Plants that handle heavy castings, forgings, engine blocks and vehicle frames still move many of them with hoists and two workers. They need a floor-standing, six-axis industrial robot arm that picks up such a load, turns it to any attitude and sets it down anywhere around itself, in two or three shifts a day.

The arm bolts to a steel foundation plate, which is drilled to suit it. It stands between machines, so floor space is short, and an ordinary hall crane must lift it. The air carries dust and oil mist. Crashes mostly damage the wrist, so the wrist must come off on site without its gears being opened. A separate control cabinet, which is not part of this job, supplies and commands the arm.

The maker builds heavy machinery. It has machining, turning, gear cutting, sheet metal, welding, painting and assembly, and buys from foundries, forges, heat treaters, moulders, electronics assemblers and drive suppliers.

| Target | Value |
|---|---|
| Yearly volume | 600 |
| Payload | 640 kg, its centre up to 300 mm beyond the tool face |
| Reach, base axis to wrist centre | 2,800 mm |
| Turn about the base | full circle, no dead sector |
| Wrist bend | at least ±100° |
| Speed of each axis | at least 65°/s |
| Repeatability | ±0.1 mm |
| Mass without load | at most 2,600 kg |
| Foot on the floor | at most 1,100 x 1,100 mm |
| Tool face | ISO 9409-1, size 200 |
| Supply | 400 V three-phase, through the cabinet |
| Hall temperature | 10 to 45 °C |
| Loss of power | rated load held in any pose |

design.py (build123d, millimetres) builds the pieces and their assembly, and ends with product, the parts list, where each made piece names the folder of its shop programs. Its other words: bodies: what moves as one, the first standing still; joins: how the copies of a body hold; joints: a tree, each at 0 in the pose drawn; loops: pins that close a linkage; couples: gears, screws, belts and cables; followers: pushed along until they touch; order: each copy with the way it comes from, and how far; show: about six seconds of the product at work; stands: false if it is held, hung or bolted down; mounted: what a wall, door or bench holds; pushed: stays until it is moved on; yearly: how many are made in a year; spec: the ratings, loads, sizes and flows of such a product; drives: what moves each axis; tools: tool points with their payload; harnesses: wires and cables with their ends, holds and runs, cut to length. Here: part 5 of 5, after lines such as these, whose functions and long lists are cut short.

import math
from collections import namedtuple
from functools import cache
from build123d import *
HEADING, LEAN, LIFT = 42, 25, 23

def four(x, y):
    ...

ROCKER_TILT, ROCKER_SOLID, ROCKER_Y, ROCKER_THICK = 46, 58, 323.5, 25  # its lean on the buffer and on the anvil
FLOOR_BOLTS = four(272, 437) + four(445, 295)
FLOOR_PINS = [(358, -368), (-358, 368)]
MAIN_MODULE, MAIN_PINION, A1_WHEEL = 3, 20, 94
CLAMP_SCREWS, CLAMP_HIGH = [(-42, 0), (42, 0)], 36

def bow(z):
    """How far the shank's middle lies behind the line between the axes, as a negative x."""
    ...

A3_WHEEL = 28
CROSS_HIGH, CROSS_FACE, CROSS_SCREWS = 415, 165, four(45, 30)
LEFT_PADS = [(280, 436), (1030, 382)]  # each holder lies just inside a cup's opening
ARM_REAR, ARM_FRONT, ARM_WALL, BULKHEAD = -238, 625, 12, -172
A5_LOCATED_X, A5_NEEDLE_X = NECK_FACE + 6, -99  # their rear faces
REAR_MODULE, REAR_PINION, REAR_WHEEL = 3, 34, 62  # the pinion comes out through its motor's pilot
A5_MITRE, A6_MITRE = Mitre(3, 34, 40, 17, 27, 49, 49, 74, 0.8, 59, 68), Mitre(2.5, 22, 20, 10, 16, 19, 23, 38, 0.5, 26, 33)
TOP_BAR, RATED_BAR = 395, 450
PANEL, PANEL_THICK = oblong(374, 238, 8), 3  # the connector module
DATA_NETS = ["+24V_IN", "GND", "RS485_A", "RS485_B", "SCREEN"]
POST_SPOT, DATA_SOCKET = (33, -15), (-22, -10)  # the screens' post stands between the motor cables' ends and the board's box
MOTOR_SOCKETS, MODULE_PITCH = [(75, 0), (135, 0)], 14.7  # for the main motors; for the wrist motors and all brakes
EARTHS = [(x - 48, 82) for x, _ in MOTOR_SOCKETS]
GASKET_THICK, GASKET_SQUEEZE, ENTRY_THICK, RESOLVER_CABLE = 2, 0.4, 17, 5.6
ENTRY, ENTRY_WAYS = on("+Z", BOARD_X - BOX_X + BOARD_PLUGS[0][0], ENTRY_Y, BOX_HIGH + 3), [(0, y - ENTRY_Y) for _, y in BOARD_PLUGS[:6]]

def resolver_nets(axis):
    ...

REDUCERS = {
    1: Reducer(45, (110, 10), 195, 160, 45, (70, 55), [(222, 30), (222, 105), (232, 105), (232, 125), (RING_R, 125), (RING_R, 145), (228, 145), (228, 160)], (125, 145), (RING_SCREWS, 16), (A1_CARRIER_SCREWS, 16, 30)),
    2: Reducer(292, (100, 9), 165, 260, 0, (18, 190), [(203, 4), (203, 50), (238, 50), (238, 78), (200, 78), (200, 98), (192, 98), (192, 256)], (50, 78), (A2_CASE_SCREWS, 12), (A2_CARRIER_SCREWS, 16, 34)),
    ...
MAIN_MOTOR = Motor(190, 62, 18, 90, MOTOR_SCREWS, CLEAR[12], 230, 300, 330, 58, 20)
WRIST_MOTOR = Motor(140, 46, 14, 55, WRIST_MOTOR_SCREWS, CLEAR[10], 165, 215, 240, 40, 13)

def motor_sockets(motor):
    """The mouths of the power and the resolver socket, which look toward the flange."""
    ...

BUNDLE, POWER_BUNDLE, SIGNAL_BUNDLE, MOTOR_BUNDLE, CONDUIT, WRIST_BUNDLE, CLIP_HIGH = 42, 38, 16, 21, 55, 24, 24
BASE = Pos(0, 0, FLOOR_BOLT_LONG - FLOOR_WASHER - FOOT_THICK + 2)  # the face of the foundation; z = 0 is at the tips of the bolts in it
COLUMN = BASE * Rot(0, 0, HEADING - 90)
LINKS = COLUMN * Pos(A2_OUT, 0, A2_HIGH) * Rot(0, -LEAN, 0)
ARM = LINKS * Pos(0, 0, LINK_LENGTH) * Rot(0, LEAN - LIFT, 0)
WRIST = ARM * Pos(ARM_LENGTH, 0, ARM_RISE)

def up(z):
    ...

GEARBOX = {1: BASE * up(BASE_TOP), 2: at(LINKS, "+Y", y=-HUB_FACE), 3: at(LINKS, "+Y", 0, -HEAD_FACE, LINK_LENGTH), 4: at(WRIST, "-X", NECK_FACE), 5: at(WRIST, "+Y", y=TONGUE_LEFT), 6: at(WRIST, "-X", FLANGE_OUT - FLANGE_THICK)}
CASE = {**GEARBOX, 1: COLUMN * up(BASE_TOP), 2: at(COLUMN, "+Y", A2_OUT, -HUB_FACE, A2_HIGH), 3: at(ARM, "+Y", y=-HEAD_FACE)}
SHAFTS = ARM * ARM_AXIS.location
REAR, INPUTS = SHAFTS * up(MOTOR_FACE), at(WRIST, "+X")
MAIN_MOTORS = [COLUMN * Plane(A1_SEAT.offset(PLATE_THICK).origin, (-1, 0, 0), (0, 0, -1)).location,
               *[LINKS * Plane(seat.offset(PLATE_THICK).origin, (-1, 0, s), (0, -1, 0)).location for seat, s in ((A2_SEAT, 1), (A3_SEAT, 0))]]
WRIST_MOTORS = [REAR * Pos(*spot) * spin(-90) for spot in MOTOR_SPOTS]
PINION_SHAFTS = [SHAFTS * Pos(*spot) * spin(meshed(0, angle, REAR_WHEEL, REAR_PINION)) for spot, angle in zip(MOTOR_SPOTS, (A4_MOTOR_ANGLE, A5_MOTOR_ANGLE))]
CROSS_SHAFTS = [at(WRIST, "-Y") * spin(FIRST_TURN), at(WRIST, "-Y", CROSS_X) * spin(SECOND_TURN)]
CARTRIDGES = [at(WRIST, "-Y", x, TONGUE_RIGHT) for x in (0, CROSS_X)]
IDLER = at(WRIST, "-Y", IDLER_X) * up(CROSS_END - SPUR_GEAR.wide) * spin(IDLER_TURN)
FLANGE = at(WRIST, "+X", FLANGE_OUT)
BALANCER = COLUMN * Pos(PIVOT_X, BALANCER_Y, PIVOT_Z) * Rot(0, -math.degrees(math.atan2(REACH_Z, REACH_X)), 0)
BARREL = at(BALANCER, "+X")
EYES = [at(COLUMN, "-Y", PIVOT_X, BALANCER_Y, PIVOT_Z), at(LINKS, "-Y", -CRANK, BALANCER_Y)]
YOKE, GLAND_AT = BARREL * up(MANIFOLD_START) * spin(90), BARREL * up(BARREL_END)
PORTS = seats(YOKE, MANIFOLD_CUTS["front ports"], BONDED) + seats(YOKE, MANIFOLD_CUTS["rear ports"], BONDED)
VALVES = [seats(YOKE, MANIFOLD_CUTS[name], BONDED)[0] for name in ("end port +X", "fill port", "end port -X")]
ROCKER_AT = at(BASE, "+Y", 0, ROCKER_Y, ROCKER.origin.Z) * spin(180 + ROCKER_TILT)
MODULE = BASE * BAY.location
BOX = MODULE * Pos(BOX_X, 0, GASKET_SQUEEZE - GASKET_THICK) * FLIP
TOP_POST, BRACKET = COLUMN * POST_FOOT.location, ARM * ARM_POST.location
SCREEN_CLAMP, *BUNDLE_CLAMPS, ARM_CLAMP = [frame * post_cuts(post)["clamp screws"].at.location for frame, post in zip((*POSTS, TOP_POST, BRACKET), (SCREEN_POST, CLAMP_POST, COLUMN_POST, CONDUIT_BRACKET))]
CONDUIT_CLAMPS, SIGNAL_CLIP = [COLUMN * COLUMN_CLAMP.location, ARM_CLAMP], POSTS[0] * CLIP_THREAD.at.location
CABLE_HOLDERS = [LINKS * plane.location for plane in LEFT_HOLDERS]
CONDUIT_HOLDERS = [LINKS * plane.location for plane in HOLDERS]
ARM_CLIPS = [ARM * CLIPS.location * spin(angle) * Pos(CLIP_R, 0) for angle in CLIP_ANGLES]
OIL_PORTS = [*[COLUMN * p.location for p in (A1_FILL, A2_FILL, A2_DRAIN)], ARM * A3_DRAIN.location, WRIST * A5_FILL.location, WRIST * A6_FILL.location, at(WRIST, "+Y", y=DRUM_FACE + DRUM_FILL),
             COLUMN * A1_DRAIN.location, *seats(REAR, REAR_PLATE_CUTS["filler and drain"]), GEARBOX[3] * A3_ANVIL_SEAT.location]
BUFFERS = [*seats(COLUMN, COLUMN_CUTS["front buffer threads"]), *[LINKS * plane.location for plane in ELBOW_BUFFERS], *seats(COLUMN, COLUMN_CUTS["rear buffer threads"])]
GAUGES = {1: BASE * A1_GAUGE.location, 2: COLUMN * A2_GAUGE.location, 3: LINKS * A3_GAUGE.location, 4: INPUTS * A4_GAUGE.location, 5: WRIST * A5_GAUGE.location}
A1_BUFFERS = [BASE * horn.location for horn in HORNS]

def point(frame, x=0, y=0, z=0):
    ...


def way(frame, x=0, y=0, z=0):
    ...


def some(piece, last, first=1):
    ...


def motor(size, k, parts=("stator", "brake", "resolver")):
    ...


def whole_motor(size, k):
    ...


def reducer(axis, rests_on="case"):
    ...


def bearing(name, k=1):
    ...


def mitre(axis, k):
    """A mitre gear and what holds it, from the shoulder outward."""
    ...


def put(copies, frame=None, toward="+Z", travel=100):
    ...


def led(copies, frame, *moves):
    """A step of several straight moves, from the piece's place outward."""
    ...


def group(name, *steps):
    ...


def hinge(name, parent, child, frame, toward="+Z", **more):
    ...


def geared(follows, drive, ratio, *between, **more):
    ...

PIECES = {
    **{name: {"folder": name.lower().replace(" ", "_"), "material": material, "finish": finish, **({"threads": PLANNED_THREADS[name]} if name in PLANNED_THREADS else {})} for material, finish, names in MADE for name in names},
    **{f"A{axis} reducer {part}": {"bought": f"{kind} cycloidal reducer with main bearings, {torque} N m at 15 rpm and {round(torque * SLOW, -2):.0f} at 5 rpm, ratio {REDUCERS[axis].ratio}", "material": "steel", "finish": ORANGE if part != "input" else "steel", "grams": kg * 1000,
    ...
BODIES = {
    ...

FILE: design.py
    "arm": ["Arm-1", "A3 reducer case-1", *some("A3 case screw", 30), "Support bearing outer-2", "Support seal-2", "Oil plug-4", "A4 reducer case-1", "Wrist body-1", "A4 seal-1", *some("A4 case screw", 24), "A4 tube bearing outer-1", "A5 tube bearing outer-1",
            "Rear plate-1", "Dowel-1", "Diamond pin-1", *some("Rear plate screw", 8), *motor("Wrist", 1), *motor("Wrist", 2), *motor("Wrist", 3), *some("Wrist motor screw", 12), "Conduit bracket-1", *some("Post screw", 4, 3), "Conduit clamp-2", *some("Clamp screw", 8, 7), *some("Cable clip", 2),
            "A3 O-ring-1", *some("Motor O-ring", 6, 4), *some("Bulkhead plug", 4), *some("Oil plug", 10, 9), *some("Retaining screw", 11, 5), "Tube seal-1", "Short gauge cartridge-1"],
    "A4 rotor": ["Wrist motor rotor-1", "Pinion shaft-1", "Wrist pinion-1", *some("Long key", 3, 2)],
    "A4 shaft": ["A4 drive tube-1", "A4 wheel-1", "A4 key-1", "A4 circlip-1", "A4 tube bearing inner-1", "A4 reducer input-1", "A4 gap seal-1"],
    "neck": ["Wrist neck-1", "A4 reducer carrier-1", *some("A4 carrier screw", 16), "A5 input bearing outer-1", "A5 needle bearing-1", "A5 input seal-1", "Oil plug-5", "A5 reducer carrier-1", *some("A5 carrier screw", 14),
             "Bearing cartridge-1", *some("Cartridge screw", 6), *some("Cross shaft bearing outer", 2), "Cheek bearing inner-1"],
    "A5 rotor": ["Wrist motor rotor-2", "Pinion shaft-2", "Wrist pinion-2", *some("Long key", 5, 4)],
    "A5 shaft": ["A5 input shaft-1", "A5 drive tube-1", "A5 wheel-1", "A5 key-1", "A5 circlip-3", "A5 tube bearing inner-1", "A5 gap seal-1", "A5 input bearing inner-1", *some("A5 input circlip", 2), *mitre(5, 1),
                 "A6 needle bearing-1", "A6 input bearing outer-1", "A6 bore circlip-1", "A6 input seal-1"],
    "A5 input": ["A5 reducer input-1", *mitre(5, 2)],
    "swing": ["Swing housing-1", "A5 reducer case-1", *some("A5 case screw", 16), "Drum cover-1", *some("Drum cover screw", 12), "Side cover-1", *some("Side cover screw", 10), "Cheek bearing outer-1", "Cheek seal-1", "Idler stud-1",
              "Bearing cartridge-2", *some("Cartridge screw", 12, 7), *some("Cross shaft bearing outer", 4, 3), "A6 reducer case-1", *some("A6 case screw", 24), *some("Oil plug", 7, 6), "A5 O-ring-1", "A6 O-ring-1", "Gauge cartridge-2"],
    "A6 shaft": ["A6 input shaft-1", "Wrist motor rotor-3", "A6 drive shaft-1", "Long key-1", *mitre(6, 1), "A6 input bearing inner-1", "A6 input circlip-1"],
    "first cross shaft": ["Cross shaft-1", *mitre(6, 2), "Spur gear-1", "Short key-1", *some("Cross shaft bearing inner", 2)],
    "idler": ["Idler gear-1", "Idler needle bearing-1"],
    "second cross shaft": ["Cross shaft-2", *mitre(6, 3), "Spur gear-2", "Short key-2", *some("Cross shaft bearing inner", 4, 3)],
    "A6 input": ["A6 reducer input-1", *mitre(6, 4)],
    "flange": ["Tool flange-1", "A6 reducer carrier-1", *some("Flange screw", 24), "Diamond pin-2"],
}

PRESSED = {
    "Base-1": some("Floor pin", 2), "Lug ring-1": ["A1 seal-1"], "A1 reducer carrier-1": ["Cable sleeve-1"], "Main motor rotor-1": ["A1 pinion-1"],
    "Column-1": ["Sleeve seal-1", "Support bearing outer-1", "Support seal-1", "Pivot pin-1"],
    **{f"Motor plate-{k}": [f"Input seal-{k}"] for k in (1, 2, 3)},
    "Main motor rotor-3": ["A3 pinion-1"], "A1 pinion-1": ["Sealing disc-1"], "A3 pinion-1": ["Sealing disc-2"],
    **{f"Stub shaft-{k}": [f"Support bearing inner-{k}"] for k in (1, 2)},
    "A3 reducer input-1": ["A3 input bearing inner-1", "A3 wheel-1"], "Cylinder eye-1": ["Pivot bearing outer-1"], "Rod eye-1": ["Crank bearing outer-1"], "Right link-1": ["Grommet-1"], "Left link-1": ["Grommet-2"],
    "Arm-1": ["Support bearing outer-2", "Support seal-2", "Tube seal-1", "Dowel-1", "Diamond pin-1"], "Tool flange-1": ["Diamond pin-2"],
    "Wrist body-1": ["A4 seal-1"], "Wrist neck-1": ["A5 needle bearing-1", "A5 input seal-1"],
    **{f"Pinion shaft-{k}": [f"Wrist motor rotor-{k}", f"Wrist pinion-{k}", *some("Long key", 2 * k + 1, 2 * k)] for k in (1, 2)},
    "A4 drive tube-1": ["A4 wheel-1", "A4 key-1", "A4 tube bearing inner-1", "A4 gap seal-1"],
    "A5 drive tube-1": ["A5 wheel-1", "A5 key-1", "A5 tube bearing inner-1", "A5 gap seal-1"],
    "A6 drive shaft-1": ["Wrist motor rotor-3", "Long key-1"],
    "A5 input shaft-1": ["A5 input bearing inner-1", "A6 needle bearing-1", "A6 input seal-1"], "A6 input shaft-1": ["A6 input bearing inner-1"],
    "Bearing cartridge-1": some("Cross shaft bearing outer", 2), "Bearing cartridge-2": some("Cross shaft bearing outer", 4, 3),
    **{f"Cross shaft-{k}": [f"Spur gear-{k}", f"Short key-{k}", *some("Cross shaft bearing inner", 2 * k, 2 * k - 1)] for k in (1, 2)},
    "Swing housing-1": ["Cheek bearing outer-1", "Cheek seal-1", "Idler stud-1"], "Idler gear-1": ["Idler needle bearing-1"],
}
SNAPPED = {"A5 input shaft-1": ["A5 circlip-1"], "A5 reducer input-1": ["A5 circlip-2"], "A6 input shaft-1": ["A6 input circlip-1", "A6 circlip-1"], "Cross shaft-1": ["A6 circlip-2"], "Cross shaft-2": ["A6 circlip-3"], "A6 reducer input-1": ["A6 circlip-4"]}
WELDED = {"Cylinder barrel-1": ["Cylinder eye-1"], "Cross tube-1": some("Cross flange", 2)}  # MAG fillets

A2_AS_DRAWN, A3_AS_DRAWN = -90 - LEAN, 90 + LEAN - LIFT

JOINTS = [
    hinge("A1", "base", "column", GEARBOX[1] * up(90), range=[-185 - HEADING, 185 - HEADING]),
    hinge("A2", "column", "links", LINKS, "+Y", range=[-130 - A2_AS_DRAWN, 20 - A2_AS_DRAWN]),
    hinge("A3", "links", "arm", ARM, "+Y", range=[-100 - A3_AS_DRAWN, 144 - A3_AS_DRAWN]),
    hinge("A4", "arm", "neck", GEARBOX[4] * up(60), "-Z", range=[-350, 350]),
    hinge("A5", "neck", "swing", WRIST, "+Y", range=[-120, 120]),
    hinge("A6", "swing", "flange", GEARBOX[6] * up(30), "-Z", range=[-350, 350]),
    hinge("trailing stop", "base", "trailing stop", ROCKER_AT, range=[-2 * ROCKER_TILT, 0]),
    hinge("balancer pivot", "column", "cylinder", BALANCER, "+Y"),
    {"name": "balancer stroke", "type": "slide", "on": "cylinder", "moves": "rod", "at": point(GLAND_AT), "axis": way(BALANCER, 1)},
    hinge("A1 centre gear", "column", "A1 centre gear", GEARBOX[1] * up(130)),
    hinge("A1 rotor", "column", "A1 rotor", MAIN_MOTORS[0], "-Z"),
    hinge("A2 rotor", "links", "A2 rotor", MAIN_MOTORS[1], "-Z"),
    hinge("A3 input", "links", "A3 input", GEARBOX[3] * up(120)),
    hinge("A3 rotor", "links", "A3 rotor", MAIN_MOTORS[2], "-Z"),
    hinge("A4 shaft", "arm", "A4 shaft", SHAFTS * up(BULKHEAD)),
    hinge("A4 rotor", "arm", "A4 rotor", WRIST_MOTORS[0]),
    hinge("A5 input", "neck", "A5 input", GEARBOX[5]),
    hinge("A5 shaft", "neck", "A5 shaft", INPUTS * up(A5_NEEDLE_X)),
    hinge("A5 rotor", "arm", "A5 rotor", WRIST_MOTORS[1]),
    hinge("A6 input", "swing", "A6 input", GEARBOX[6] * up(40), "-Z"),
    hinge("second cross shaft", "swing", "second cross shaft", CARTRIDGES[1]),
    hinge("idler", "swing", "idler", IDLER),
    hinge("first cross shaft", "neck", "first cross shaft", CARTRIDGES[0]),
    hinge("A6 shaft", "neck", "A6 shaft", INPUTS * up(A5_NEEDLE_X)),  # runs in the A5 input shaft, and its rotor in the motor on the arm; counted from the neck
]
# The A5 motor also makes up for the turn of A4, and the A6 motor for those of A4 and A5. Each couple gives its own axis' share alone
COUPLES = [
    geared("A1 centre gear", "A1", REDUCERS[1].ratio, "A1 reducer input-1", "A1 reducer carrier-1", unit=True),
    geared("A1 rotor", "A1 centre gear", -A1_WHEEL / MAIN_PINION, "A1 pinion-1", "A1 reducer input-1"),
    geared("A2 rotor", "A2", REDUCERS[2].ratio, "A2 reducer input-1", "A2 reducer carrier-1", unit=True),
    geared("A3 input", "A3", -REDUCERS[3].ratio, "A3 reducer input-1", "A3 reducer case-1", unit=True),
    geared("A3 rotor", "A3 input", -A3_WHEEL / MAIN_PINION, "A3 pinion-1", "A3 wheel-1"),
    geared("A4 shaft", "A4", REDUCERS[4].ratio, "A4 reducer input-1", "A4 reducer carrier-1", unit=True),
    geared("A4 rotor", "A4 shaft", -REAR_WHEEL / REAR_PINION, "Wrist pinion-1", "A4 wheel-1"),
    geared("A5 input", "A5", -REDUCERS[5].ratio, "A5 reducer input-1", "A5 reducer case-1", unit=True),
    geared("A5 shaft", "A5 input", 1, "A5 bevel gear-1", "A5 bevel gear-2"),
    geared("A5 rotor", "A5 shaft", -REAR_WHEEL / REAR_PINION, "Wrist pinion-2", "A5 wheel-1"),
    geared("A6 input", "A6", REDUCERS[6].ratio, "A6 reducer input-1", "A6 reducer carrier-1", unit=True),
    geared("second cross shaft", "A6 input", -1, "A6 bevel gear-3", "A6 bevel gear-4"),
    geared("idler", "second cross shaft", -1, "Idler gear-1", "Spur gear-2"),
    geared("first cross shaft", "idler", -1, "Spur gear-1", "Idler gear-1"),
    geared("A6 shaft", "first cross shaft", 1, "A6 bevel gear-1", "A6 bevel gear-2"),
]
# The rated load has its centre up to 300 beyond the flange. Holding it asks at most 16.5 kN m of A2 (at 75 degrees of lean, 30 less the counterbalance with its gas at rest; 17.1 at 10 C),
# 11.8 of A3 and 3.9 of A4 and A5.
# The A2 brake gives 41 kN m, and so holds the load even if the counterbalance loses its oil.
DRIVES = [{"joint": joint, "by": motor(size, k, ("stator", "rotor")), "rated": rated, "peak": peak, "speed": speed, "brake": True, **more} for joint, size, k, rated, peak, speed, more in (
    ("A1", "Main", 1, 8500, 21000, 90, {}), ("A2", "Main", 2, 17300, 30000, 80, {}), ("A3", "Main", 3, 13000, 20000, 75, {}),
    ("A4", "Wrist", 1, 4100, 7000, 90, {}), ("A5", "Wrist", 2, 4100, 7500, 83, {"with": "A4"}), ("A6", "Wrist", 3, 1900, 4000, 130, {"with": "A4"}))]  # the A6 motor turns with A5 too


def in_turn(copies, frame, toward="+Z", travel=100):
    return [put(copy, frame, toward, travel) for copy in copies]


def cartridge(k):
    frame = CROSS_SHAFTS[k - 1]
    return group(f"cartridge {k}", put(f"Bearing cartridge-{k}"), put(bearing("Cross shaft", 2 * k - 1), frame, "-Z"), put(f"Cross shaft-{k}", frame, travel=150), put(bearing("Cross shaft", 2 * k), frame),
                 put(f"Short key-{k}", frame, "+X"), *in_turn(mitre(6, k + 1), frame, "-Z"))


def input_gear(axis, gear, slide):
    """The input shafts' gears go in through the neck's side, and slide onto their splines."""
    return [led(copy, ARM, (ahead, 0, 0), (0, 160, 0)) for copy, ahead in zip(mitre(axis, 1), (gear.back, slide, gear.front, gear.front))]


def support(k, frame):
    """The stub shaft is pressed into its bearing and secured while the barrel is still empty."""
    return [*in_turn([bearing("Support", k), some("Retaining screw", 4 * k, 4 * k - 3)], frame, "-Y", 400), *in_turn([f"Support seal-{k}", f"Stub shaft-{k}"], frame, "+Y", 150), put(some("Retaining screw", 6 * k + 13, 6 * k + 8), frame, "-Y", 400)]


def main_drive(k):
    frame = MAIN_MOTORS[k - 1]
    return [group(f"A{k} drive", put(whole_motor("Main", k)), group(f"motor plate {k}", put(f"Motor plate-{k}"), put(f"Input seal-{k}", frame, "-Z"), put(f"Motor O-ring-{k}", frame)), put(f"@motor plate {k}", frame),
                  *[put(f"A{k} pinion-1", frame), put(f"Sealing disc-{(k + 1) // 2}", frame)] * (k != 2)),
            put(f"@A{k} drive", frame, "-Z", 560), put(some("Main motor screw", 4 * k, 4 * k - 3), frame, "-Z", 480)]


def wrist_drive(k):
    frame = [*PINION_SHAFTS, SHAFTS][k - 1]
    pinion = [group(f"pinion shaft {k}", put(f"Pinion shaft-{k}"), put(some("Long key", 2 * k + 1, 2 * k), frame, "+X"), put(f"Wrist pinion-{k}", frame)), put(f"@pinion shaft {k}", frame, travel=150)]
    shaft = [group("A6 shaft", put("A6 drive shaft-1"), put("Long key-1", frame, "+X")), put("@A6 shaft", frame)]
    return [group(f"A{k + 3} drive", put(whole_motor("Wrist", k)), put(f"Motor O-ring-{k + 3}", frame), *(pinion if k < 3 else shaft)),
            put(f"@A{k + 3} drive", frame, "-Z", 350 if k < 3 else 1250), put(some("Wrist motor screw", 4 * k, 4 * k - 3), frame, "-Z", 300)]


def cross_screws(first, out):
    return [led(f"Cross member screw-{k}", LINKS, (0, out, 0), (math.copysign(300, x), 0, 0)) for k, (x, _) in enumerate(CROSS_SCREWS, first)]


ORDER = [
    put("Base-1"),
    *[put(f"A1 buffer-{k}", frame, travel=60) for k, frame in enumerate(A1_BUFFERS, 1)], put("Trailing stop-1", BASE, travel=200), put("Stop pin-1", BASE, "+Y", 180), put(some("Retaining screw", 13, 12), BASE, "+Y"),
    group("column",
          put("Column-1"), put("Pivot pin-1", COLUMN, "-Y", 150), put("Pivot screw-1", COLUMN, "-Y", 220), put("Long gauge cartridge-1", GAUGES[2], travel=350),
          *support(1, COLUMN),
          group("A2 gear", put(reducer(2)), put("A2 O-ring-1", CASE[2], travel=480)), put("@A2 gear", COLUMN, "-Y", 700), put(some("A2 case screw", 36), COLUMN, "-Y"),
          # The sleeve is pressed in on the bench, where the gear rests on its carrier's back, on a ring anvil round the centre gear.
          group("A1 gear", put(reducer(1, rests_on="carrier")), put("Cable sleeve-1", COLUMN, "-Z", 300), put("A1 lower O-ring-1", COLUMN, "-Z", 150), put("A1 upper O-ring-1", COLUMN, travel=150)),
          put("@A1 gear", COLUMN, "-Z", 200), put("Sleeve seal-1", COLUMN, travel=500),
          group("lug ring", put("Lug ring-1"), put("A1 seal-1", COLUMN, "-Z"), put("Oil plug-8", COLUMN, "-X")),
          put("@lug ring", COLUMN, "-Z", 200), put(some("Lug screw", 18), COLUMN, "-Z", 200),
          *[put(f"Oil plug-{k + 1}", OIL_PORTS[k], travel=travel) for k, travel in enumerate((480, 60, 60))], put(some("Buffer", 2), BUFFERS[0], travel=40), put(some("Buffer", 6, 5), BUFFERS[4], travel=200),
          *main_drive(1),
          group("column post", put("Column post-1"), put("Cable clamp-2", COLUMN, "-X"), put(some("Clamp screw", 4, 3), COLUMN, "-X")),
          put("@column post", COLUMN), put(some("Post screw", 2), COLUMN),
          put("Conduit clamp-1", COLUMN, "-Y"), put(some("Clamp screw", 6, 5), COLUMN, "-Y")),
    put("@column", BASE, travel=300), put(some("A1 carrier screw", 18), BASE, "-Z"), put("Gauge cartridge-1", GAUGES[1], travel=250),
    group("base post", put("Clamp post-1"), put("Cable clamp-1", BASE, "+Y"), put(some("Clamp screw", 2), BASE, "+Y")), put("@base post", BASE, "-Z", 350), put(some("Post screw", 6, 5), BASE, "-Z", 350),
    group("arm",
          put("Arm-1"), *support(2, ARM), put("Oil plug-4", ARM, "-X"), put([*some("Bulkhead plug", 4), "Tube seal-1"], ARM, "-X", 120),
          group("A3 gear", put(reducer(3)), put("A3 O-ring-1", CASE[3], travel=320), *in_turn([bearing("A3 input"), "A3 input circlip-1", "A3 wheel-1"], CASE[3]), put("Oil plug-11", CASE[3], "-Z")),
          put("@A3 gear", ARM, "-Y", 550), put(some("A3 case screw", 30), ARM, "-Y", 150),
          group("wrist",
                put("Wrist neck-1"), put("A5 needle bearing-1", ARM, "-X", 220), put("A5 input seal-1", ARM, "-X", 220), put("Oil plug-5", ARM),
                group("input shafts", put("A5 input shaft-1"), put("A6 needle bearing-1", ARM, "+X"), *in_turn([bearing("A6 input"), "A6 bore circlip-1"], ARM, "-X"), put("A6 input shaft-1", ARM, "+X", 300),
                      *in_turn(["A6 input circlip-1", "A6 input seal-1", "A5 input circlip-1", bearing("A5 input"), "A5 input circlip-2"], ARM, "-X")),
                put("@input shafts", ARM, "-X", 300),
                group("wrist body", put("Wrist body-1"), put("A4 seal-1", ARM, "+X")), put("@wrist body", ARM, "-X"),
                put(reducer(4), ARM, "-X", 150), put(some("A4 carrier screw", 16), ARM, "-X", 220),
                *input_gear(5, A5_MITRE, 60), *input_gear(6, A6_MITRE, 26)),
          put("@wrist", ARM, "+X", 300), put(some("A4 case screw", 24), ARM, "+X", 150), put("Short gauge cartridge-1", GAUGES[4]),
          group("swing housing", put("Swing housing-1"), put("Cheek seal-1", ARM, "-Y"), put(bearing("Cheek"), ARM, "-Y"), put("Idler stud-1", ARM, "-Y"), put("Oil plug-6", ARM, "-Z"),
                cartridge(2), put("@cartridge 2", ARM, "-Y", 160), put(some("Cartridge screw", 12, 7), ARM, "-Y"),
                group("A6 gear", put(reducer(6)), put("A6 O-ring-1", ARM, "-X"), *in_turn(mitre(6, 4), ARM, "-X")),
                put("@A6 gear", ARM, "+X"), put(some("A6 case screw", 24), ARM, "+X"),
                group("tool flange", put("Tool flange-1"), put("Diamond pin-2", ARM, "-X")), put("@tool flange", ARM, "+X"), put(some("Flange screw", 24), ARM, "+X")),
          put("@swing housing", ARM, "+X", 300),
          group("A5 gear", put(reducer(5)), put("A5 O-ring-1", ARM, "-Y"), *in_turn(mitre(5, 2), ARM, "-Y")),
          put("@A5 gear", ARM, "+Y", 180), put(some("A5 carrier screw", 14), ARM, "+Y", 150), put(some("A5 case screw", 16), ARM, "+Y"),
          put("Drum cover-1", ARM, "+Y"), put(some("Drum cover screw", 12), ARM, "+Y"), put("Oil plug-7", ARM, "+Y"),
          cartridge(1), put("@cartridge 1", ARM, "-Y", 160), put(some("Cartridge screw", 6), ARM, "-Y"), put(some("Spur gear", 2), ARM, "-Y"),
          group("idler", put("Idler gear-1"), put("Idler needle bearing-1", ARM, "+Y")), put("@idler", ARM, "-Y"), put("Side cover-1", ARM, "-Y"), put([*some("Side cover screw", 10), "Gauge cartridge-2"], ARM, "-Y"),
          group("A4 tube", put("A4 drive tube-1"), *in_turn(["A4 gap seal-1", "A4 circlip-1", bearing("A4 tube")], ARM, "-X"), put("A4 key-1", ARM, "+Y"), put("A4 wheel-1", ARM, "-X")),
          put("@A4 tube", ARM, "-X", 900), put(some("Retaining screw", 11, 9), ARM, "-X"),
          group("A5 tube", put("A5 drive tube-1"), *in_turn(["A5 gap seal-1", "A5 circlip-3"], ARM, "-X"), put("A5 key-1", ARM, "+Y"), *in_turn(["A5 wheel-1", bearing("A5 tube")], ARM, "-X")),
          put("@A5 tube", ARM, "-X", 1000), put(["Dowel-1", "Diamond pin-1"], ARM, "-X"),
          group("rear plate", put("Rear plate-1"), put(some("Oil plug", 10, 9), ARM, "-X")),
          put("@rear plate", ARM, "-X", 150), put(some("Rear plate screw", 8), ARM, "-X"), *wrist_drive(1), *wrist_drive(2), *wrist_drive(3),
          put(some("Cable clip", 2), ARM, "-Y"), put("Conduit bracket-1", BRACKET), put(some("Post screw", 4, 3), BRACKET), put("Conduit clamp-2", BRACKET, "-X"), put(some("Clamp screw", 8, 7), BRACKET, "-X")),
    group("right link", put("Right link-1"), led("Conduit holder-1", LINKS, (0, 25, 0), (0, 0, -220), (0, -200, 0)), led("Conduit holder-2", LINKS, (0, 8, 0), (0, 0, 220), (0, -200, 0)), put(some("Holder screw", 4), LINKS, "-Y"),
          put("Grommet-1", LINKS, "+Y", 150), put("Distance ring-1", LINKS, "-Y", 200),
          group("counterbalance",
                put("Cylinder barrel-1"), put("Cylinder eye-1", BARREL, "-Z"), put("Breather-1", BALANCER, "-Z"), *in_turn([bearing("Pivot"), "Pivot circlip-1"], BALANCER, "-Y"),
                group("manifold", put("Manifold-1"), put("Rear manifold O-ring-1", BARREL, "-Z"), put("Front manifold O-ring-1", BARREL)), put("@manifold", BARREL),
                group("gland", put("Gland-1"), *in_turn(["Rod seal-1", "Guide ring-1", "Gland O-ring-1"], BARREL, "-Z"), *in_turn(["Guide ring-2", "Rod wiper-1"], BARREL)),
                group("rod eye", put("Rod eye-1"), *in_turn([bearing("Crank"), "Crank circlip-1"], BALANCER, "-Y")),
                group("piston", put("Piston rod-1"), put("Piston-1", BARREL, "-Z"), put("Piston seal-1", BARREL, "-Z"), *in_turn(["@gland", "Gland nut-1", "Rod bellows-1"], BARREL, travel=260), put("@rod eye", BARREL)),
                put("@piston", BARREL, travel=500),
                *[step for k, name in enumerate(["Pressure gauge-1", *some("Accumulator", 3)]) for step in in_turn([f"Accumulator bonded seal-{k + 1}", name], PORTS[k], travel=40)],
                *[step for k, name in enumerate(["Safety valve-1", "Fill valve-1", "Port plug-1"]) for step in in_turn([f"Valve bonded seal-{k + 1}", name], VALVES[k])]),
          led("@counterbalance", BALANCER, (0, -7, 0), (-300, 0, 0)), put("Crank pin-1", LINKS, "-Y", 200), put(some("Crank pin screw", 4), LINKS, "-Y")),
    put("@right link", LINKS, "-Y", 300), put(some("A2 carrier screw", 24), LINKS, "-Y", 300), put("Pivot cap-1", LINKS, "-Y"), put(some("Pivot cap screw", 3), LINKS, "-Y"),
    put("@arm", LINKS, "+Y", 300), put(some("A3 carrier screw", 24), LINKS, "-Y", 250),
    group("left link", put("Left link-1"), *[led(f"Cable holder-{k}", LINKS, (0, -aside, 0), (0, 0, out - LEFT_PADS[k - 1][0]), (0, 200, 0)) for k, aside, out in ((1, 25, 165), (2, 8, 1200))],
          put(some("Holder screw", 8, 5), LINKS, "+Y"), put("Grommet-2", LINKS, "-Y", 150), put("Buffer-3", BUFFERS[2], travel=40), put("Buffer-4", BUFFERS[3], travel=40), put("Long gauge cartridge-2", GAUGES[3], travel=320)),
    put(some("Stub O-ring", 2), LINKS, "+Y", 250), put("@left link", LINKS, "+Y", 400), put([*some("A2 stub screw", 8), *some("A3 stub screw", 6)], LINKS, "+Y", 300),
    group("cross member", put("Cross tube-1"), put("Cross flange-1", LINKS, "-Y"), put("Cross flange-2", LINKS, "+Y")), put("@cross member", LINKS, "+X", 300), put(some("Cross shim", 2), LINKS, "+X", 300), *cross_screws(1, 40), *cross_screws(5, -40),
    *main_drive(2), *main_drive(3),
    group("connector module",
          put("Connector plate-1"), put(["Motor socket-1", "Wrist socket-1"], MODULE), put(some("Socket screw", 8), MODULE), put("Data socket-1", MODULE), put("Data socket nut-1", MODULE, "-Z"),
          put("Screen post-1", MODULE, "-Z"), put([*some("Module screw", 2), *some("Earth screw", 2)], MODULE), put(some("Nut", 4), MODULE, "-Z"), put("Screen clamp-1", BASE, "+X"), put(some("Clamp screw", 10, 9), BASE, "+X"),
          *in_turn([some("Board spacer", 6), "Resolver board-1", some("Board screw", 6), "Board box gasket-1", "Board box-1", some("Box screw", 12), "Cable entry-1", some("Entry screw", 4)], MODULE, "-Z", 250), put("Signal clip-1", BASE, "-X")),
    put("@connector module", MODULE, travel=350), put(some("Connector plate screw", 8), MODULE),
    *[led(f"Floor {kind}-{k}", BASE, (0, 0, 130), (*spot, 0)) for kind, spots in (("pin", FLOOR_PINS), ("washer", FLOOR_BOLTS), ("bolt", FLOOR_BOLTS)) for k, spot in enumerate(spots, 1)],
]


def plug(axis, resolver):
    size, kind, frame = ("Main", MAIN_MOTOR, MAIN_MOTORS[axis - 1]) if axis < 4 else ("Wrist", WRIST_MOTOR, WRIST_MOTORS[axis - 4])
    return {"on": f"{size} motor brake-{(axis - 1) % 3 + 1}", "by": "M23 12" if resolver else "M40 6" if axis < 4 else "M23 6", "at": point(frame, *motor_sockets(kind)[resolver]), "out": way(frame, z=1), "keyed": "insert, axis label and lead length"}


def held(copy, frame, high=CLAMP_HIGH):
    return {"by": copy, "at": point(frame, z=high), "along": way(frame, y=1)}


def by(frame, *spots):
    return [point(frame, *spot) for spot in spots]


def socket_end(socket, row, pins):
    """Contacts behind a motor socket, about the middle of one of its three pairs of modules."""
    frame = SOCKET_BACKS[socket] * Pos(0, 2 * MODULE_PITCH * ((row - 1) % 3 - 1))
    return {"on": socket, "by": "ferrule", "at": point(frame, *(sum(values) / len(pins) for values in zip(*pins.values()))), "out": way(MODULE, z=-1), "after": "Socket screw-8", "pins": {str(pin): point(frame, *spot) for pin, spot in pins.items()}}


def motor_cables(axis):
    """A1 to A3 run on screened single cores, which bear the twist at A1; each wrist motor has one cable."""
    size, amps, brake = MOTOR_WIRES[axis]
    cores = [[net if net == "PE" else f"A{axis} {net}", str(pin), str(pin), colour + " 0.75 mm2" * (pin > 4), (amps, amps, amps, 0, brake, brake)[pin - 1]] for pin, (net, colour) in enumerate(POWER_CORES, 1)]
    kinds = [(f"4x{size}+2x0.75", "drive", cores)] if axis > 3 else [*[(f"1x{size}", "drive", [core]) for core in cores[:3]], ("2x0.75", "brake", cores[4:])]
    return [{"kind": f"{kind} screened PTFE robot cable", "from": f"{end} {axis}", "to": f"motor {axis}", "cores": inside} for kind, end, inside in kinds]


# All supplies come from the control cabinet, whose stop circuit cuts the drives and the brake outputs.
#   400 V three-phase from six servo drives, by the motor socket 28 A to A1 on 10 mm2 and 40 A to A2 and A3 on 16 mm2, by the wrist socket 12.5 A to each of A4 to A6 on 2.5 mm2.
#   24 V from six brake outputs, 1.5 A or 1 A each, by the wrist socket and a screened pair to each motor. The brakes close when it fails.
#   24 V, 0.6 A, and RS-485 by the data socket to the resolver board, which makes its own 12 V, 5 V and 3.3 V.
#   Each motor's resolver and winding sensor reach the board's J1 to J6 on a screened cable of their own.
# Screens end on the plugs' shells at the motors. In the base those of the motor cables lie bared in the screen clamp; the others end on the last pin
# of their plug, which the board's screws bond to the connector plate. The screens' tails are not listed as cores
# The set is clamped with A1 in mid-range. Both clamps stand on the axis, 918 apart: 202 degrees a metre, where the stiffest cable bears 236.
MOTOR_WIRES = {1: (10, 28, 1.5), 2: (16, 40, 1.5), 3: (16, 40, 1.5), **dict.fromkeys((4, 5, 6), (2.5, 12.5, 1))}  # mm2, amps of motor and brake
AXES = range(1, 7)
POWER_CORES = [("U", "black"), ("V", "brown"), ("W", "grey"), ("PE", "green-yellow"), ("BRAKE+", "white"), ("BRAKE-", "blue")]
SIGNAL_COLOURS = ["white", "brown", "green", "yellow", "grey", "pink", "blue", "red"]
SOCKET_BACKS = {socket: MODULE * Pos(*spot, PANEL_THICK - 20) for socket, spot in zip(("Motor socket-1", "Wrist socket-1"), MOTOR_SOCKETS)}
MAIN_PINS, BRAKE_PINS = dict(enumerate(four(8, MODULE_PITCH / 2), 1)), {5: (7, MODULE_PITCH / 2), 6: (13, MODULE_PITCH / 2)}
WRIST_PINS = {**{pin: (x, y - MODULE_PITCH / 2) for pin, (x, y) in enumerate(four(7, 3.5), 1)}, **{pin: (-x, y) for pin, (x, y) in BRAKE_PINS.items()}}
HARNESSES = [
    {"name": "Cable set", "after": "Main motor screw-12",
     "ends": {**{f"drive {axis}": socket_end("Motor socket-1", axis, MAIN_PINS) for axis in (1, 2, 3)}, **{f"brake {axis}": socket_end("Wrist socket-1", axis, BRAKE_PINS) for axis in (1, 2, 3)},
              **{f"drive {axis}": socket_end("Wrist socket-1", axis, WRIST_PINS) for axis in (4, 5, 6)},
              **{f"board {axis}": {"board": "Resolver board-1", "ref": f"J{axis}", "keyed": "axis label and lead length", "after": "Board screw-6"} for axis in AXES},
              **{f"motor {axis}": plug(axis, 0) for axis in AXES}, **{f"resolver {axis}": plug(axis, 1) for axis in AXES}},
     "holds": {"screens": held("Screen clamp-1", SCREEN_CLAMP), "signals": held("Signal clip-1", SIGNAL_CLIP, CLIP_HIGH),
               **{f"entry {axis}": {"by": "Cable entry-1", "at": point(BOX * ENTRY.location, *spot, ENTRY_THICK / 2), "along": way(BOX, z=1)} for axis, spot in zip(AXES, ENTRY_WAYS)},
               "base": held("Cable clamp-1", BUNDLE_CLAMPS[0]), "post": held("Cable clamp-2", BUNDLE_CLAMPS[1]), "column": held("Conduit clamp-1", CONDUIT_CLAMPS[0]),
               "link foot": held("Conduit holder-1", CONDUIT_HOLDERS[0]), "link head": held("Conduit holder-2", CONDUIT_HOLDERS[1]), "arm": held("Conduit clamp-2", CONDUIT_CLAMPS[1]),
               "cross": {"at": point(LINKS, 0, CROSS_FACE, CROSS_HIGH), "along": way(LINKS, y=1)}, **{f"left {k}": held(f"Cable holder-{k}", holder) for k, holder in enumerate(CABLE_HOLDERS, 1)},
               **{f"clip {k}": held(f"Cable clip-{k}", clip, CLIP_HIGH) for k, clip in enumerate(ARM_CLIPS, 1)}},
     "runs": [*[[f"drive {axis}", length, "screens"] for axis, length in zip(AXES, (160, 160, 170, 170, 170, 175))], *[[f"brake {axis}", 185, "screens"] for axis in (1, 2, 3)],
              *[[f"board {axis}", 49, f"entry {axis}", length, "signals"] for axis, length in zip(AXES, (190, 180, 175, 180, 165, 170))],
              {"via": ["screens", 395, *by(BASE, (65, 175, 120), (28, 85, 48)), "base"], "cover": "ties"},
              {"via": ["signals", 350, *by(BASE, (5, 160, 130), (-15, 80, 60)), "base"], "cover": "ties"},
              {"via": ["base", 960, *by(BASE, (0, 0, 340), (0, 0, 620)), "post"], "cover": "braid"},
              {"via": ["post", 890, *by(COLUMN, (-50, 45, 1160), (-100, 95, 1040), (-110, 140, 860), (-130, 140, 730), (-230, 95, 690)), "motor 1"], "cover": "braid"},
              ["post", 795, *by(COLUMN, (-45, -30, 1145), (-90, -85, 1030), (-100, -125, 880), (-140, -125, 760), (-240, -85, 735)), "resolver 1"],
              {"via": ["post", 600, *by(COLUMN, (70, -90, 1180), (140, -180, 1070)), "column"], "cover": "braid"},
              {"via": ["column", 920, *by(COLUMN, (175, -225, 670), (310, -310, 600), (440, -350, 690), (462, -350, 860)), "link foot"], "cover": "conduit 42"},
              {"via": ["link foot", 620, *by(LINKS, (0, -310, 375), (0, -200, CROSS_HIGH), (0, 0, CROSS_HIGH)), "cross"], "cover": "braid"},
              {"via": ["cross", 280, *by(LINKS, (-5, 290, 395)), "left 1", 325, *by(LINKS, (-40, 400, 165)), "motor 2"], "cover": "braid"},
              ["left 1", 325, *by(LINKS, (-60, 400, 165)), "resolver 2"],
              {"via": ["cross", 745, *by(LINKS, (-10, 290, 460), (bow(700), 335, 700)), "left 2"], "cover": "sleeve"},
              {"via": ["left 2", 400, *by(LINKS, (-65, 305, 1170), (-115, 325, 1270)), "motor 3"], "cover": "braid"},
              ["left 2", 455, *by(LINKS, (-40, 305, 1170), (-90, 325, 1270)), "resolver 3"],
              {"via": ["link foot", 800, *by(LINKS, (bow(650), -345, 650)), "link head"], "cover": "braid"},
              {"via": ["link head", 800, *by(ARM, (-35, -350, -70), (20, -380, 110), (160, -365, 180)), "arm"], "cover": "conduit 42"},
              {"via": ["arm", 320, *by(ARM, (190, -178, 240)), "clip 1", 200, "clip 2"], "cover": "sleeve"},
              *[["clip 2", length, *by(ARM, (-205, -160, 80)), f"{end} {axis}"] for end, lengths in (("motor", (540, 260, 385)), ("resolver", (490, 290, 335))) for axis, length in enumerate(lengths, 4)]],
     "wires": [["PE", f"drive {axis}.4", f"motor {axis}.4", f"{MOTOR_WIRES[axis][0]} mm2 green-yellow PTFE flex"] for axis in (1, 2, 3)],
     "cables": [*[cable for axis in AXES for cable in motor_cables(axis)],
                *[{"kind": "8x0.14 screened robot cable, twisted pairs", "from": f"board {axis}", "to": f"resolver {axis}",
                   "cores": [[net, str(pin), str(pin), colour, 0.04] for pin, (net, colour) in enumerate(zip(resolver_nets(axis), SIGNAL_COLOURS), 1)]} for axis in AXES]]},
    {"name": "Data lead", "after": "Board screw-6",
     "ends": {"socket": {"on": "Data socket-1", "by": "solder", "at": point(MODULE, *DATA_SOCKET, PANEL_THICK - 18), "out": way(MODULE, z=-1), "row": way(MODULE, 1), "pitch": 3}, "board": {"board": "Resolver board-1", "ref": "J7"}},
     "runs": [{"via": ["socket", 80, "board"], "cover": "twisted"}],
     "wires": [[net, f"socket.{pin}", f"board.{pin}", f"0.25 mm2 {colour} flex", 0.6 if pin < 3 else 0.03] for pin, (net, colour) in enumerate(zip(DATA_NETS, SIGNAL_COLOURS), 1)]},
    *[{"name": name, "after": "Board screw-6",
       "ends": {"socket": {"on": socket, "by": "ferrule", "at": point(back, y=50), "out": way(MODULE, z=-1)},
                "stud": {"on": screw, "by": "ring M8", "at": point(MODULE, *spot), "out": way(MODULE, 1), "row": way(MODULE, z=-1)}},
       "runs": [["socket", length, "stud"]],
       "wires": [["PE", "socket.1", "stud.1", f"{size} mm2 green-yellow PTFE"]]} for (name, size, length), (socket, back), screw, spot in zip((("Earth lead", 16, 103), ("Wrist earth lead", 6, 74)), SOCKET_BACKS.items(), some("Earth screw", 2), EARTHS)],
]

product = {
    "name": "Six-axis heavy payload industrial robot arm with twin links",
    "yearly": 600,
    "pieces": PIECES,
    "bodies": BODIES,
    "joins": [[a, b, kind] for table, kind in ((PRESSED, "press"), (SNAPPED, "snap"), (WELDED, "weld")) for b, others in table.items() for a in others] + [["Rod bellows-1", "Gland-1", "clamp"]],
    "joints": JOINTS,
    "loops": [{"between": ["rod", "links"], "at": point(EYES[1]), "axis": way(LINKS, y=1)}],
    "couples": COUPLES,
    "followers": [{"joint": "trailing stop", "between": ["Trailing stop-1", "Lug ring-1"], "pushed": True}],
    "drives": DRIVES,
    "tools": [{"on": "Tool flange-1", "at": point(FLANGE), "payload_kg": 640}],
    "harnesses": HARNESSES,
    "order": ORDER,
    "show": [
        {"move": {"A1": -40, "A2": 55, "A3": -5, "A5": 63}, "seconds": 1.5},
        {"move": {"A1": 10, "A2": 20, "A3": -15, "A5": 108, "A6": 90}, "seconds": 1.2},
        {"move": {"A1": 95, "A2": 50, "A3": -30, "A4": 90, "A5": -45, "A6": -90}, "seconds": 2.2},
        {"move": {"A1": 0, "A2": 0, "A3": 0, "A4": 0, "A5": 0, "A6": 0}, "seconds": 1.7}],
    "stands": False,
    "mounted": ["Base-1", *some("Floor bolt", 8)],
    "spec": {"grams": 2170000, "volts": 400, "loads": [{"in": "Cylinder barrel-1", "bar": TOP_BAR}]},
}
